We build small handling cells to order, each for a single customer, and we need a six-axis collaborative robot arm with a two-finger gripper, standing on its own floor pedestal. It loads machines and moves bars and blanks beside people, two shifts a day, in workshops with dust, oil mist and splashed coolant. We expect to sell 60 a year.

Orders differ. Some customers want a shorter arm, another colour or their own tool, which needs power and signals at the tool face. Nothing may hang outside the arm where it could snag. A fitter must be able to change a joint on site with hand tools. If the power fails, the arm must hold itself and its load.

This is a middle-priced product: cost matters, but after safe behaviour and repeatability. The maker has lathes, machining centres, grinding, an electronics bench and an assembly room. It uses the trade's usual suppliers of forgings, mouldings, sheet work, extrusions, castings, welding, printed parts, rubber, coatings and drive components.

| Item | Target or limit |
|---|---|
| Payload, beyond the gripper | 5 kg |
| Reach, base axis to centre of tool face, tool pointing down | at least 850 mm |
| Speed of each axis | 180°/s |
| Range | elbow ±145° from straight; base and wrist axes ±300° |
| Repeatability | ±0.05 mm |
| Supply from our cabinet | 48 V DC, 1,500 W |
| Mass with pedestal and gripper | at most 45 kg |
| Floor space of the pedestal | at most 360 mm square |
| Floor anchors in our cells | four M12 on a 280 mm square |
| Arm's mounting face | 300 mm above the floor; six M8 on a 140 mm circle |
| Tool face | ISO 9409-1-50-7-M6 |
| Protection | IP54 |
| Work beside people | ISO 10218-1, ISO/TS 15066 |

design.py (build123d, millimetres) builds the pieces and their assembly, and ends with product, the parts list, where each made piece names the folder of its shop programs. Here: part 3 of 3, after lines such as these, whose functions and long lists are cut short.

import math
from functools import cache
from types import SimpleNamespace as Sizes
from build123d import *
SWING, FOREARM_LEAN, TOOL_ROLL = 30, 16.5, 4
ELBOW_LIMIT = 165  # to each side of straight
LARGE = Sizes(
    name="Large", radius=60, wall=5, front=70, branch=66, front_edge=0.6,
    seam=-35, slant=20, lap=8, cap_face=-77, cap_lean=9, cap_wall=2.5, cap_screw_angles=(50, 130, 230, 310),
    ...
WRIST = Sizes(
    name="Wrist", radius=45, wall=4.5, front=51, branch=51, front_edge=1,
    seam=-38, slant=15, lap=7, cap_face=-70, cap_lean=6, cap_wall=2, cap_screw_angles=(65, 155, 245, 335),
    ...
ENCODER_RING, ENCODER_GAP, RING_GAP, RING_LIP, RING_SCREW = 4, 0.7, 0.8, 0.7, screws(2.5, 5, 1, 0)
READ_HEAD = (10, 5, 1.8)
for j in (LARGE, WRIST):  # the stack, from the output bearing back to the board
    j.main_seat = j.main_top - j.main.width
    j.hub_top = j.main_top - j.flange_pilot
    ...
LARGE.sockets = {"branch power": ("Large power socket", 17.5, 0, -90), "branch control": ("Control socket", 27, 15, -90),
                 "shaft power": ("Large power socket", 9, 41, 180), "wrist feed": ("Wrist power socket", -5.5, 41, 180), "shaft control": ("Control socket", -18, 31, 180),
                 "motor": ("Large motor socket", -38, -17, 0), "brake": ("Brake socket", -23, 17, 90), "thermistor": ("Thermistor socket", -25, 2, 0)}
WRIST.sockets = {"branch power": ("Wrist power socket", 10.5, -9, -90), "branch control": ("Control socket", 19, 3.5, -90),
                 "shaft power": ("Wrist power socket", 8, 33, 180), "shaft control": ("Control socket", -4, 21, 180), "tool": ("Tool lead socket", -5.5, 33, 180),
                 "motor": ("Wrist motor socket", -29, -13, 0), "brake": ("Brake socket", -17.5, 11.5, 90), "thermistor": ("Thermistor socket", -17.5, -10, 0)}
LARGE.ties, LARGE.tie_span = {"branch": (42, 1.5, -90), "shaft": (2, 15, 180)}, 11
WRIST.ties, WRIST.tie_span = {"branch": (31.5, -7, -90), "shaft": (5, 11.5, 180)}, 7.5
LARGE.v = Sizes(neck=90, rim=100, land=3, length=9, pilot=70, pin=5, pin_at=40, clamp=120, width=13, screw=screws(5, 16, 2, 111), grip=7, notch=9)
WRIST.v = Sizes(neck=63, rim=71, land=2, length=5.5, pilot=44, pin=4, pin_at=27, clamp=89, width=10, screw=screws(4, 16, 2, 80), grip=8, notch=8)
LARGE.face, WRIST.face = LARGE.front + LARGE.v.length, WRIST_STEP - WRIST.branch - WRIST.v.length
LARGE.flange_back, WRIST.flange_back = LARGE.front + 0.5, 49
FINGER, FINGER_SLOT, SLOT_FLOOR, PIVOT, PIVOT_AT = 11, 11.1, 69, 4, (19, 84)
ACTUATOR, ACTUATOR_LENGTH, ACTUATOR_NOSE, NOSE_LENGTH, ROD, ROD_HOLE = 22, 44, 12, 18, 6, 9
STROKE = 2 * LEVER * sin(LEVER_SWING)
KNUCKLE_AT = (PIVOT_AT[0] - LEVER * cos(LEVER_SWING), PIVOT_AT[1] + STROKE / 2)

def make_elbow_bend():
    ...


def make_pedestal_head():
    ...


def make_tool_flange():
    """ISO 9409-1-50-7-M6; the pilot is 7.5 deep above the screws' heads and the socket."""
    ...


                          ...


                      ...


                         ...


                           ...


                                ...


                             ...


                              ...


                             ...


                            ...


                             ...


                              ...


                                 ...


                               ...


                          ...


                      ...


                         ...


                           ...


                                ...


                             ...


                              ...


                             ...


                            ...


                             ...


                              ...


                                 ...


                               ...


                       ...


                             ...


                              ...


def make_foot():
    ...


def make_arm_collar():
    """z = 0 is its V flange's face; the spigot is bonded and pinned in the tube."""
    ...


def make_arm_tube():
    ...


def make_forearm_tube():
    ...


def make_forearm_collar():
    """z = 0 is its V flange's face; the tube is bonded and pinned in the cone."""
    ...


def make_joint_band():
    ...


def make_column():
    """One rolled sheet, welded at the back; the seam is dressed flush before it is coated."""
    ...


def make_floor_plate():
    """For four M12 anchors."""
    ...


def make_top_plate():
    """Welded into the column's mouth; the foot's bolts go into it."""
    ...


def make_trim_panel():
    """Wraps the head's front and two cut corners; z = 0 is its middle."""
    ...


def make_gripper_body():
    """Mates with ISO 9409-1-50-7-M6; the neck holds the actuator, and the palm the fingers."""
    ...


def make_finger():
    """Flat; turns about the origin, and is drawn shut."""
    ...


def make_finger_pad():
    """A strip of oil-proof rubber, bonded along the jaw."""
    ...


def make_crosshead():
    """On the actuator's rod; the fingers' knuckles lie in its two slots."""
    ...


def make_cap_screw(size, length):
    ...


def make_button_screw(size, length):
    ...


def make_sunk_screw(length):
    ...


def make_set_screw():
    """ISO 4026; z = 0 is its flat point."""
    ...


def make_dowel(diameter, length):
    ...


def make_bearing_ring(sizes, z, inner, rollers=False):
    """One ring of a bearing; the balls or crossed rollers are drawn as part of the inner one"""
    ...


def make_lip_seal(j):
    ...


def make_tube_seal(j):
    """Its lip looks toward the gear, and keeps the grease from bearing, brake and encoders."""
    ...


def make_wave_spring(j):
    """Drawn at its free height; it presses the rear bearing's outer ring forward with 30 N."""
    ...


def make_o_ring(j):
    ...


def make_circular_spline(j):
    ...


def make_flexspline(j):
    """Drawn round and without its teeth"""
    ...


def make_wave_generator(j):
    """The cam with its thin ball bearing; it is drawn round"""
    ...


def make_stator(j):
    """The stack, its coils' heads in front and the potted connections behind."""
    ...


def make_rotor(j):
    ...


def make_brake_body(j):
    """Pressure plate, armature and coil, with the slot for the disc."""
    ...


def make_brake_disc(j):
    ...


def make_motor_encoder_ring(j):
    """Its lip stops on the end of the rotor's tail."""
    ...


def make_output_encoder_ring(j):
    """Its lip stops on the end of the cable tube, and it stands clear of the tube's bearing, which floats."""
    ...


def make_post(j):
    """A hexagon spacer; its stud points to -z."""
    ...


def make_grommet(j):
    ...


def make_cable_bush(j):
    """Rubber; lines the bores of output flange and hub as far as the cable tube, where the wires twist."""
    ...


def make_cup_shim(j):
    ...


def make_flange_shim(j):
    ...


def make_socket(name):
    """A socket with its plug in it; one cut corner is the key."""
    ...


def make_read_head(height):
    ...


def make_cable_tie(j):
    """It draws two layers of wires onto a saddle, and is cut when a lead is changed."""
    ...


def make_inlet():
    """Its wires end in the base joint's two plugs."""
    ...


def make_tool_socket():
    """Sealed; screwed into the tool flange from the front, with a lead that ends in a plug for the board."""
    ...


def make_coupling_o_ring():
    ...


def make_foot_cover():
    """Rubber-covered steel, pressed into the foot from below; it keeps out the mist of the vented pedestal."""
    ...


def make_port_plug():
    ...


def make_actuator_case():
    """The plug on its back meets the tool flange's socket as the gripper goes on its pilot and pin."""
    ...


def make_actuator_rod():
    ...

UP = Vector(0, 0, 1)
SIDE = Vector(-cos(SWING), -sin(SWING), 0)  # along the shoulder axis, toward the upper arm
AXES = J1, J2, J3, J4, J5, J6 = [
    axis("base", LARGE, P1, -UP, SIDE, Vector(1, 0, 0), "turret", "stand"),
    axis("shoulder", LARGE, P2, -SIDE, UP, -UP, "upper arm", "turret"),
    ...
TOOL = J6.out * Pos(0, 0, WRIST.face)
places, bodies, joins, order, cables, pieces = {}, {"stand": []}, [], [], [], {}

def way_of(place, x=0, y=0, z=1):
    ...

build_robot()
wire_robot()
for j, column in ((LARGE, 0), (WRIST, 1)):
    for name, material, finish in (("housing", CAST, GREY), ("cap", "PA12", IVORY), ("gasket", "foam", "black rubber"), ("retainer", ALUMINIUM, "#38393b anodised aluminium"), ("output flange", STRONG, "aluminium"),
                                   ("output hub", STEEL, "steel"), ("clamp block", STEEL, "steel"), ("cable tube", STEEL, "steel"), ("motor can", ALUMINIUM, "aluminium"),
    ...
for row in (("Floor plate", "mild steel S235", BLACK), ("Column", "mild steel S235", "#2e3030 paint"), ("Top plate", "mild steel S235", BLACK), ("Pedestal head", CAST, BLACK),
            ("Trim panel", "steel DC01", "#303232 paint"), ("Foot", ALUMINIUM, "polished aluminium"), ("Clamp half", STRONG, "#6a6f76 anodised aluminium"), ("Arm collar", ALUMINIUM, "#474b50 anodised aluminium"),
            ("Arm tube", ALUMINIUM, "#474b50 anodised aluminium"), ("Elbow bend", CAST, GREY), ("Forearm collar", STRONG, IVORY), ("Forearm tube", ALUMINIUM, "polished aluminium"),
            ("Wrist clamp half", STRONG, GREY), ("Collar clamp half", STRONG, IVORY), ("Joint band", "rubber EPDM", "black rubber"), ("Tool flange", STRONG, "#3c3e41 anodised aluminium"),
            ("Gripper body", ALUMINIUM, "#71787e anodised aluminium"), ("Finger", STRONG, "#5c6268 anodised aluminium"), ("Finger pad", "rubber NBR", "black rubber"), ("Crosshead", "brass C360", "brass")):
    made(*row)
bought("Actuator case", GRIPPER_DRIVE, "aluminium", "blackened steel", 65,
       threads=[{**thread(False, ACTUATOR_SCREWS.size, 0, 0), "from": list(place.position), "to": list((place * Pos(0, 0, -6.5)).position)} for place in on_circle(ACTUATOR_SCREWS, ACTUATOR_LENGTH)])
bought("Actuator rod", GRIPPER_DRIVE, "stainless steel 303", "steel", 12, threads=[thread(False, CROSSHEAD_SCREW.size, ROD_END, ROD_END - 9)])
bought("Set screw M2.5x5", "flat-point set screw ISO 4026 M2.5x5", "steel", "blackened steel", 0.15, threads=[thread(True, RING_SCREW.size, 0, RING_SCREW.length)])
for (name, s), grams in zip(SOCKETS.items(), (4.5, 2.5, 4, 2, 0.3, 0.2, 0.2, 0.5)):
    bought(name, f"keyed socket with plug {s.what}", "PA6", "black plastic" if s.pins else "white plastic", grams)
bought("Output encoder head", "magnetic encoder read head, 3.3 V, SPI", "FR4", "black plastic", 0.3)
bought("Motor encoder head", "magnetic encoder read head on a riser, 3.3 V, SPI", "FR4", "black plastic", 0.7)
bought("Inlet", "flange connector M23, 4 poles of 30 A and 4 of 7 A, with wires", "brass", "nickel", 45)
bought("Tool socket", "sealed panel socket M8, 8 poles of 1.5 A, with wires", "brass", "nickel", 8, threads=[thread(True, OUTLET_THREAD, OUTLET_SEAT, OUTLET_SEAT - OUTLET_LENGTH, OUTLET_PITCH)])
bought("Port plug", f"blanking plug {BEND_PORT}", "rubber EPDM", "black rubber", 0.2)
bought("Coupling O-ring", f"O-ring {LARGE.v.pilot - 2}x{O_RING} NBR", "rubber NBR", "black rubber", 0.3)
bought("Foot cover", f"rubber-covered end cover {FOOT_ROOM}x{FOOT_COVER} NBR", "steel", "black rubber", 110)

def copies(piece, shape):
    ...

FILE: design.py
if __name__ == "__main__":
    assembly = Compound(children=[
        *copies("Tool flange", make_tool_flange()),  # Tool flange
        *copies("Arm collar", make_arm_collar()),  # Arm collar
        *copies("Arm tube", make_arm_tube()),  # Arm tube
        *copies("Forearm collar", make_forearm_collar()),  # Forearm collar
        *copies("Forearm tube", make_forearm_tube()),  # Forearm tube
        *copies("Gripper body", make_gripper_body()),  # Gripper body
        *copies("Crosshead", make_crosshead()),  # Crosshead
        *copies("Finger", make_finger()),  # Finger
        *copies("Finger pad", make_finger_pad()),  # Finger pad
        *copies("Floor plate", make_floor_plate()),  # Floor plate
        *copies("Column", make_column()),  # Column
        *copies("Top plate", make_top_plate()),  # Top plate
        *copies("Pedestal head", make_pedestal_head()),  # Pedestal head
        *copies("Foot", make_foot()),  # Foot
        *copies("Trim panel", make_trim_panel()),  # Trim panel
        *copies("Elbow bend", make_elbow_bend()),  # Elbow bend
        *copies("Clamp half", make_clamp_half()),  # Clamp half
        *copies("Wrist clamp half", make_wrist_clamp_half()),  # Wrist clamp half
        *copies("Collar clamp half", make_collar_clamp_half()),  # Collar clamp half
        *copies("Joint band", make_joint_band()),  # Joint band
        *copies("Large rotor shaft", make_large_rotor_shaft()),  # Large rotor shaft
        *copies("Large bearing spacer", make_large_bearing_spacer()),  # Large bearing spacer
        *copies("Large motor can", make_large_motor_can()),  # Large motor can
        *copies("Large rear plate", make_large_rear_plate()),  # Large rear plate
        *copies("Large output hub", make_large_output_hub()),  # Large output hub
        *copies("Large cable tube", make_large_cable_tube()),  # Large cable tube
        *copies("Large clamp block", make_large_clamp_block()),  # Large clamp block
        *copies("Large driver board", make_large_driver_board()),  # Large driver board
        *copies("Large housing", make_large_housing()),  # Large housing
        *copies("Large retainer", make_large_retainer()),  # Large retainer
        *copies("Large output flange", make_large_output_flange()),  # Large output flange
        *copies("Large cap", make_large_cap()),  # Large cap
        *copies("Large gasket", make_large_gasket()),  # Large gasket
        *copies("Wrist rotor shaft", make_wrist_rotor_shaft()),  # Wrist rotor shaft
        *copies("Wrist bearing spacer", make_wrist_bearing_spacer()),  # Wrist bearing spacer
        *copies("Wrist motor can", make_wrist_motor_can()),  # Wrist motor can
        *copies("Wrist rear plate", make_wrist_rear_plate()),  # Wrist rear plate
        *copies("Wrist output hub", make_wrist_output_hub()),  # Wrist output hub
        *copies("Wrist cable tube", make_wrist_cable_tube()),  # Wrist cable tube
        *copies("Wrist clamp block", make_wrist_clamp_block()),  # Wrist clamp block
        *copies("Wrist driver board", make_wrist_driver_board()),  # Wrist driver board
        *copies("Wrist housing", make_wrist_housing()),  # Wrist housing
        *copies("Wrist retainer", make_wrist_retainer()),  # Wrist retainer
        *copies("Wrist output flange", make_wrist_output_flange()),  # Wrist output flange
        *copies("Wrist cap", make_wrist_cap()),  # Wrist cap
        *copies("Wrist gasket", make_wrist_gasket()),  # Wrist gasket
        *copies("Actuator case", make_actuator_case()),  # Actuator case
        *copies("Actuator rod", make_actuator_rod()),  # Actuator rod
        *copies("Inlet", make_inlet()),  # Inlet
        *copies("Tool socket", make_tool_socket()),  # Tool socket
        *copies("Port plug", make_port_plug()),  # Port plug
        *copies("Coupling O-ring", make_coupling_o_ring()),  # Coupling O-ring
        *copies("Foot cover", make_foot_cover()),  # Foot cover
        *copies("Large power socket", make_socket("Large power socket")),  # Large power socket
        *copies("Wrist power socket", make_socket("Wrist power socket")),  # Wrist power socket
        *copies("Large motor socket", make_socket("Large motor socket")),  # Large motor socket
        *copies("Wrist motor socket", make_socket("Wrist motor socket")),  # Wrist motor socket
        *copies("Control socket", make_socket("Control socket")),  # Control socket
        *copies("Brake socket", make_socket("Brake socket")),  # Brake socket
        *copies("Thermistor socket", make_socket("Thermistor socket")),  # Thermistor socket
        *copies("Tool lead socket", make_socket("Tool lead socket")),  # Tool lead socket
        *copies("Output encoder head", make_read_head(READ_HEAD[2])),  # Output encoder head
        *copies("Motor encoder head", make_read_head(READ_HEAD[2] + ENCODER_RING + RING_GAP)),  # Motor encoder head
        *copies("Large rotor", make_rotor(LARGE)),  # Large rotor
        *copies("Large front bearing inner", make_bearing_ring(LARGE.front_bearing, LARGE.front_bearing_seat, inner=True)),  # Large front bearing inner
        *copies("Large front bearing outer", make_bearing_ring(LARGE.front_bearing, LARGE.front_bearing_seat, inner=False)),  # Large front bearing outer
        *copies("Large rear bearing inner", make_bearing_ring(LARGE.rear_bearing, LARGE.rear_bearing_seat, inner=True)),  # Large rear bearing inner
        *copies("Large rear bearing outer", make_bearing_ring(LARGE.rear_bearing, LARGE.rear_bearing_seat, inner=False)),  # Large rear bearing outer
        *copies("Large wave spring", make_wave_spring(LARGE)),  # Large wave spring
        *copies("Large tube bearing inner", make_bearing_ring(LARGE.tube_bearing, LARGE.shaft_back, inner=True)),  # Large tube bearing inner
        *copies("Large tube bearing outer", make_bearing_ring(LARGE.tube_bearing, LARGE.shaft_back, inner=False)),  # Large tube bearing outer
        *copies("Large tube seal", make_tube_seal(LARGE)),  # Large tube seal
        *copies("Large stator", make_stator(LARGE)),  # Large stator
        *copies("Large motor encoder ring", make_motor_encoder_ring(LARGE)),  # Large motor encoder ring
        *copies("Large post", make_post(LARGE)),  # Large post
        *copies("Large brake body", make_brake_body(LARGE)),  # Large brake body
        *copies("Large brake disc", make_brake_disc(LARGE)),  # Large brake disc
        *copies("Large O-ring", make_o_ring(LARGE)),  # Large O-ring
        *copies("Large flexspline", make_flexspline(LARGE)),  # Large flexspline
        *copies("Large main bearing inner", make_bearing_ring(LARGE.main, LARGE.main_seat, inner=True, rollers=True)),  # Large main bearing inner
        *copies("Large main bearing outer", make_bearing_ring(LARGE.main, LARGE.main_seat, inner=False, rollers=True)),  # Large main bearing outer
        *copies("Large grommet", make_grommet(LARGE)),  # Large grommet
        *copies("Large cable tie", make_cable_tie(LARGE)),  # Large cable tie
        *copies("Large cable bush", make_cable_bush(LARGE)),  # Large cable bush
        *copies("Large cup shim", make_cup_shim(LARGE)),  # Large cup shim
        *copies("Large flange shim", make_flange_shim(LARGE)),  # Large flange shim
        *copies("Large wave generator", make_wave_generator(LARGE)),  # Large wave generator
        *copies("Large lip seal", make_lip_seal(LARGE)),  # Large lip seal
        *copies("Large output encoder ring", make_output_encoder_ring(LARGE)),  # Large output encoder ring
        *copies("Large circular spline", make_circular_spline(LARGE)),  # Large circular spline
        *copies("Wrist rotor", make_rotor(WRIST)),  # Wrist rotor
        *copies("Wrist front bearing inner", make_bearing_ring(WRIST.front_bearing, WRIST.front_bearing_seat, inner=True)),  # Wrist front bearing inner
        *copies("Wrist front bearing outer", make_bearing_ring(WRIST.front_bearing, WRIST.front_bearing_seat, inner=False)),  # Wrist front bearing outer
        *copies("Wrist rear bearing inner", make_bearing_ring(WRIST.rear_bearing, WRIST.rear_bearing_seat, inner=True)),  # Wrist rear bearing inner
        *copies("Wrist rear bearing outer", make_bearing_ring(WRIST.rear_bearing, WRIST.rear_bearing_seat, inner=False)),  # Wrist rear bearing outer
        *copies("Wrist wave spring", make_wave_spring(WRIST)),  # Wrist wave spring
        *copies("Wrist tube bearing inner", make_bearing_ring(WRIST.tube_bearing, WRIST.shaft_back, inner=True)),  # Wrist tube bearing inner
        *copies("Wrist tube bearing outer", make_bearing_ring(WRIST.tube_bearing, WRIST.shaft_back, inner=False)),  # Wrist tube bearing outer
        *copies("Wrist tube seal", make_tube_seal(WRIST)),  # Wrist tube seal
        *copies("Wrist stator", make_stator(WRIST)),  # Wrist stator
        *copies("Wrist motor encoder ring", make_motor_encoder_ring(WRIST)),  # Wrist motor encoder ring
        *copies("Wrist post", make_post(WRIST)),  # Wrist post
        *copies("Wrist brake body", make_brake_body(WRIST)),  # Wrist brake body
        *copies("Wrist brake disc", make_brake_disc(WRIST)),  # Wrist brake disc
        *copies("Wrist O-ring", make_o_ring(WRIST)),  # Wrist O-ring
        *copies("Wrist flexspline", make_flexspline(WRIST)),  # Wrist flexspline
        *copies("Wrist main bearing inner", make_bearing_ring(WRIST.main, WRIST.main_seat, inner=True, rollers=True)),  # Wrist main bearing inner
        *copies("Wrist main bearing outer", make_bearing_ring(WRIST.main, WRIST.main_seat, inner=False, rollers=True)),  # Wrist main bearing outer
        *copies("Wrist grommet", make_grommet(WRIST)),  # Wrist grommet
        *copies("Wrist cable tie", make_cable_tie(WRIST)),  # Wrist cable tie
        *copies("Wrist cable bush", make_cable_bush(WRIST)),  # Wrist cable bush
        *copies("Wrist cup shim", make_cup_shim(WRIST)),  # Wrist cup shim
        *copies("Wrist flange shim", make_flange_shim(WRIST)),  # Wrist flange shim
        *copies("Wrist wave generator", make_wave_generator(WRIST)),  # Wrist wave generator
        *copies("Wrist lip seal", make_lip_seal(WRIST)),  # Wrist lip seal
        *copies("Wrist output encoder ring", make_output_encoder_ring(WRIST)),  # Wrist output encoder ring
        *copies("Wrist circular spline", make_circular_spline(WRIST)),  # Wrist circular spline
        *copies("Button screw M3x6", make_button_screw(3, 6)),  # Button screw M3x6
        *copies("Button screw M4x8", make_button_screw(4, 8)),  # Button screw M4x8
        *copies("Button screw M6x10", make_button_screw(6, 10)),  # Button screw M6x10
        *copies("Dowel 4x10", make_dowel(4, 10)),  # Dowel 4x10
        *copies("Dowel 4x16", make_dowel(4, 16)),  # Dowel 4x16
        *copies("Dowel 4x8", make_dowel(4, 8)),  # Dowel 4x8
        *copies("Dowel 5x10", make_dowel(5, 10)),  # Dowel 5x10
        *copies("Dowel 6x10", make_dowel(6, 10)),  # Dowel 6x10
        *copies("Dowel 6x12", make_dowel(6, 12)),  # Dowel 6x12
        *copies("Screw M2.5x12", make_cap_screw(2.5, 12)),  # Screw M2.5x12
        *copies("Screw M2.5x25", make_cap_screw(2.5, 25)),  # Screw M2.5x25

        *copies("Screw M2.5x8", make_cap_screw(2.5, 8)),  # Screw M2.5x8
        *copies("Screw M3x10", make_cap_screw(3, 10)),  # Screw M3x10
        *copies("Screw M3x14", make_cap_screw(3, 14)),  # Screw M3x14
        *copies("Screw M3x16", make_cap_screw(3, 16)),  # Screw M3x16
        *copies("Screw M3x35", make_cap_screw(3, 35)),  # Screw M3x35
        *copies("Screw M3x45", make_cap_screw(3, 45)),  # Screw M3x45
        *copies("Screw M4x12", make_cap_screw(4, 12)),  # Screw M4x12
        *copies("Screw M4x14", make_cap_screw(4, 14)),  # Screw M4x14
        *copies("Screw M4x16", make_cap_screw(4, 16)),  # Screw M4x16
        *copies("Screw M5x16", make_cap_screw(5, 16)),  # Screw M5x16
        *copies("Screw M5x20", make_cap_screw(5, 20)),  # Screw M5x20
        *copies("Screw M8x85", make_cap_screw(8, 85)),  # Screw M8x85
        *copies("Set screw M2.5x5", make_set_screw()),  # Set screw M2.5x5
        *copies("Sunk screw M2.5x6", make_sunk_screw(6)),  # Sunk screw M2.5x6
    ])

    fold = 180 - FOREARM_LEAN
    links = ["stand", "turret", "upper arm", "forearm", "wrist link 1", "wrist link 2", "hand"]
    turns = [UP, -SIDE, SIDE, SIDE, -UP, SIDE]
    near, far = [TOOL * Rot(0, 0, turn) for turn in (0, 180)]
    above, below = {"shoulder": 25, "elbow": 70, "wrist 1": 45}, {"shoulder": 45, "elbow": 65, "wrist 1": 70}
    product = {
        "name": "Six-axis collaborative robot arm, 5 kg",
        "yearly": 60,
        "pieces": pieces,
        "bodies": bodies,
        # Every screw and spacer goes in with medium threadlocker, which also seals the hub's through threads; neither it nor the sealant under the retainers is listed as a join
        "joins": joins,
        # The six axes have no hard stops: the controller keeps their ranges, and keeps the arm off itself and its pedestal.
        "joints": [
            *[{"name": a.name, "type": "hinge", "on": on, "moves": moves, "at": list((a.case * Pos(0, 0, a.j.main_seat + a.j.main.width / 2)).position), "axis": list(turn),
               "range": [fold - ELBOW_LIMIT, fold + ELBOW_LIMIT] if a is J3 else [-360, 360]} for a, on, moves, turn in zip(AXES, links, links[1:], turns)],
            *[{"name": a.rotor, "type": "hinge", "on": a.housed_in, "moves": a.rotor, "at": list(a.origin), "axis": list(turn)} for a, turn in zip(AXES, turns)],
            {"name": "grip", "type": "slide", "on": "hand", "moves": "rod", "at": list((TOOL * Pos(0, 0, ACTUATOR_LENGTH)).position), "axis": list(-SIDE), "range": [0, STROKE]},
            *[{"name": name, "type": "hinge", "on": "hand", "moves": name, "at": list((side * Pos(PIVOT_AT[0], 0, PIVOT_AT[1])).position), "axis": list(way_of(side, 0, -1, 0))}
              for name, side in (("near finger", near), ("far finger", far))]],
        "stops": [{"joint": "grip", "at": end, "between": ["Actuator rod-1", "Actuator case-1"]} for end in (0, STROKE)],
        "loops": [{"type": "slot", "between": ["rod", name], "at": list((side * Pos(KNUCKLE_AT[0], 0, KNUCKLE_AT[1])).position), "axis": list(way_of(side, 0, 1, 0)),
                   "along": list(way_of(side, 1, 0, 0))} for name, side in (("near finger", near), ("far finger", far))],
        # The circular spline is fast to the housing, so the flexspline turns against the rotor; at base and shoulder it is the housing that moves.
        "couples": [{"follows": a.rotor, "drive": a.name, "ratio": a.j.ratio if a in (J1, J2) else -a.j.ratio, "between": a.cam + a.flexspline, "unit": True} for a in AXES],
        # The gripper's actuator has no brake: its screw locks itself
        "drives": [*[{"joint": a.name, "by": a.stator + a.magnets, "rated": a.j.rated, "peak": a.j.peak, "speed": 180, "brake": True} for a in AXES],
                   {"joint": "grip", "by": ["Actuator case-1", "Actuator rod-1"], "rated": 500, "peak": 700, "speed": 5, "brake": True}],
        # Each finger presses with 70 N at its tip and 95 N in its V: on clean rubber (friction 0.6) the two hold 85 N or more, and oil can halve that.
        "tools": [{"on": "Tool flange-1", "at": list(TOOL.position), "payload_kg": 5}],
        # Rails; the cabinet (left out) feeds both through the inlet, and they run from board to board with 0 V and the twisted RS-485 pair:
        #   Drive rail, 48 V, 30 A, 60 A for a second, fused at 32 A: four 0.8 mm2 wires and four contacts a pole as far as the elbow's board. The controller shares it out
        #     between the axes; a large joint takes 13 A at its rated torque and full speed, and 20 A at peak. A 15 A fuse on the elbow's board feeds the wrists
        #     (3 A each, 5.5 A at peak) by two such wires a pole. The cabinet's chopper lays the braking resistor across the rail above 52 V; each board has a 54 V clamp diode.
        #   Control rail, 48 V, 2 A, fused at 3 A, on 0.25 mm2. It is backed by the cabinet's battery and is never switched, so the joints keep count of their turns.
        #     It feeds the brakes, and on each board 12 V, 0.3 A, for the gate drivers and 3.3 V, 0.08 A, for processors, bus and encoders.
        #   Tool rail, 24 V, 0.6 A, from a current-limited converter on wrist 3's board: to the M8 socket, with an RS-485 pair of its own, two inputs and two outputs.
        # Each motor: three leads to the bridge on its own board; 20 A peak on 1.5 mm2 in the large joints, 6 A on 0.5 mm2 in the wrists.
        #   Each phase has a shunt with an amplifier of its own, whose output goes to the controller.
        #   Thermistors in winding and bridge go to the controller, which derates on them; its comparators trip the bridge on overcurrent.
        # Each brake: two leads, between the controller's low-side switch, which pulses 48 V down to 24 V, and the supervisor's high-side switch; both are read back.
        # Each encoder: its read head is soldered under the board, over its ring; the motor's speaks SPI to the controller, the output's to the supervisor.
        #   The two processors compare place, speed and current; either alone takes the torque off and lets the springs close the brake.
        # The stop button on the cabinet has the drives ramp down for 0.4 s; then its relay opens the drive rail's contactor and the brakes close.
        #   A hold-to-run button beside it opens one chosen brake, or the gripper, from the control rail, so that one person moves the arm with the drives dead.
        # The leads are loose, fine-stranded wires, made up and tested with both plugs, which pass the tubes and grommets. Between its two ties a lead has slack to wind a turn each way.
        # The control and tool leads are each drawn as one cable, and all leads are drawn without their slack and left out of the order
        "cables": cables,
        "order": order,
        "show": [
            {"move": {"elbow": 60, "wrist 1": -30}, "seconds": 0.9},
            {"move": {"base": -40, "wrist 2": 90, **above}, "seconds": 1},
            {"move": below, "seconds": 0.6},
            {"move": {"grip": STROKE}, "seconds": 1.5},
            {"move": above, "seconds": 0.6},
            {"move": {"base": 50, "wrist 3": 180}, "seconds": 1.5},
            {"move": below, "seconds": 0.6},
            {"move": {"grip": 0}, "seconds": 1.5},
            {"move": above, "seconds": 0.6},
            {"move": {"base": 0, "shoulder": 0, "elbow": 60, "wrist 1": -30, "wrist 2": 0, "wrist 3": 0}, "seconds": 1.5},
            {"move": {"elbow": 0, "wrist 1": 0}, "seconds": 0.9}],
        "stands": False,
        "mounted": ["Floor plate-1"],
        "spec": {"grams": 42000, "volts": 48, "watts": 1500, "mates": [["Tool flange-1", "PCD 50"], ["Foot-1", "PCD 140"]]},
    }
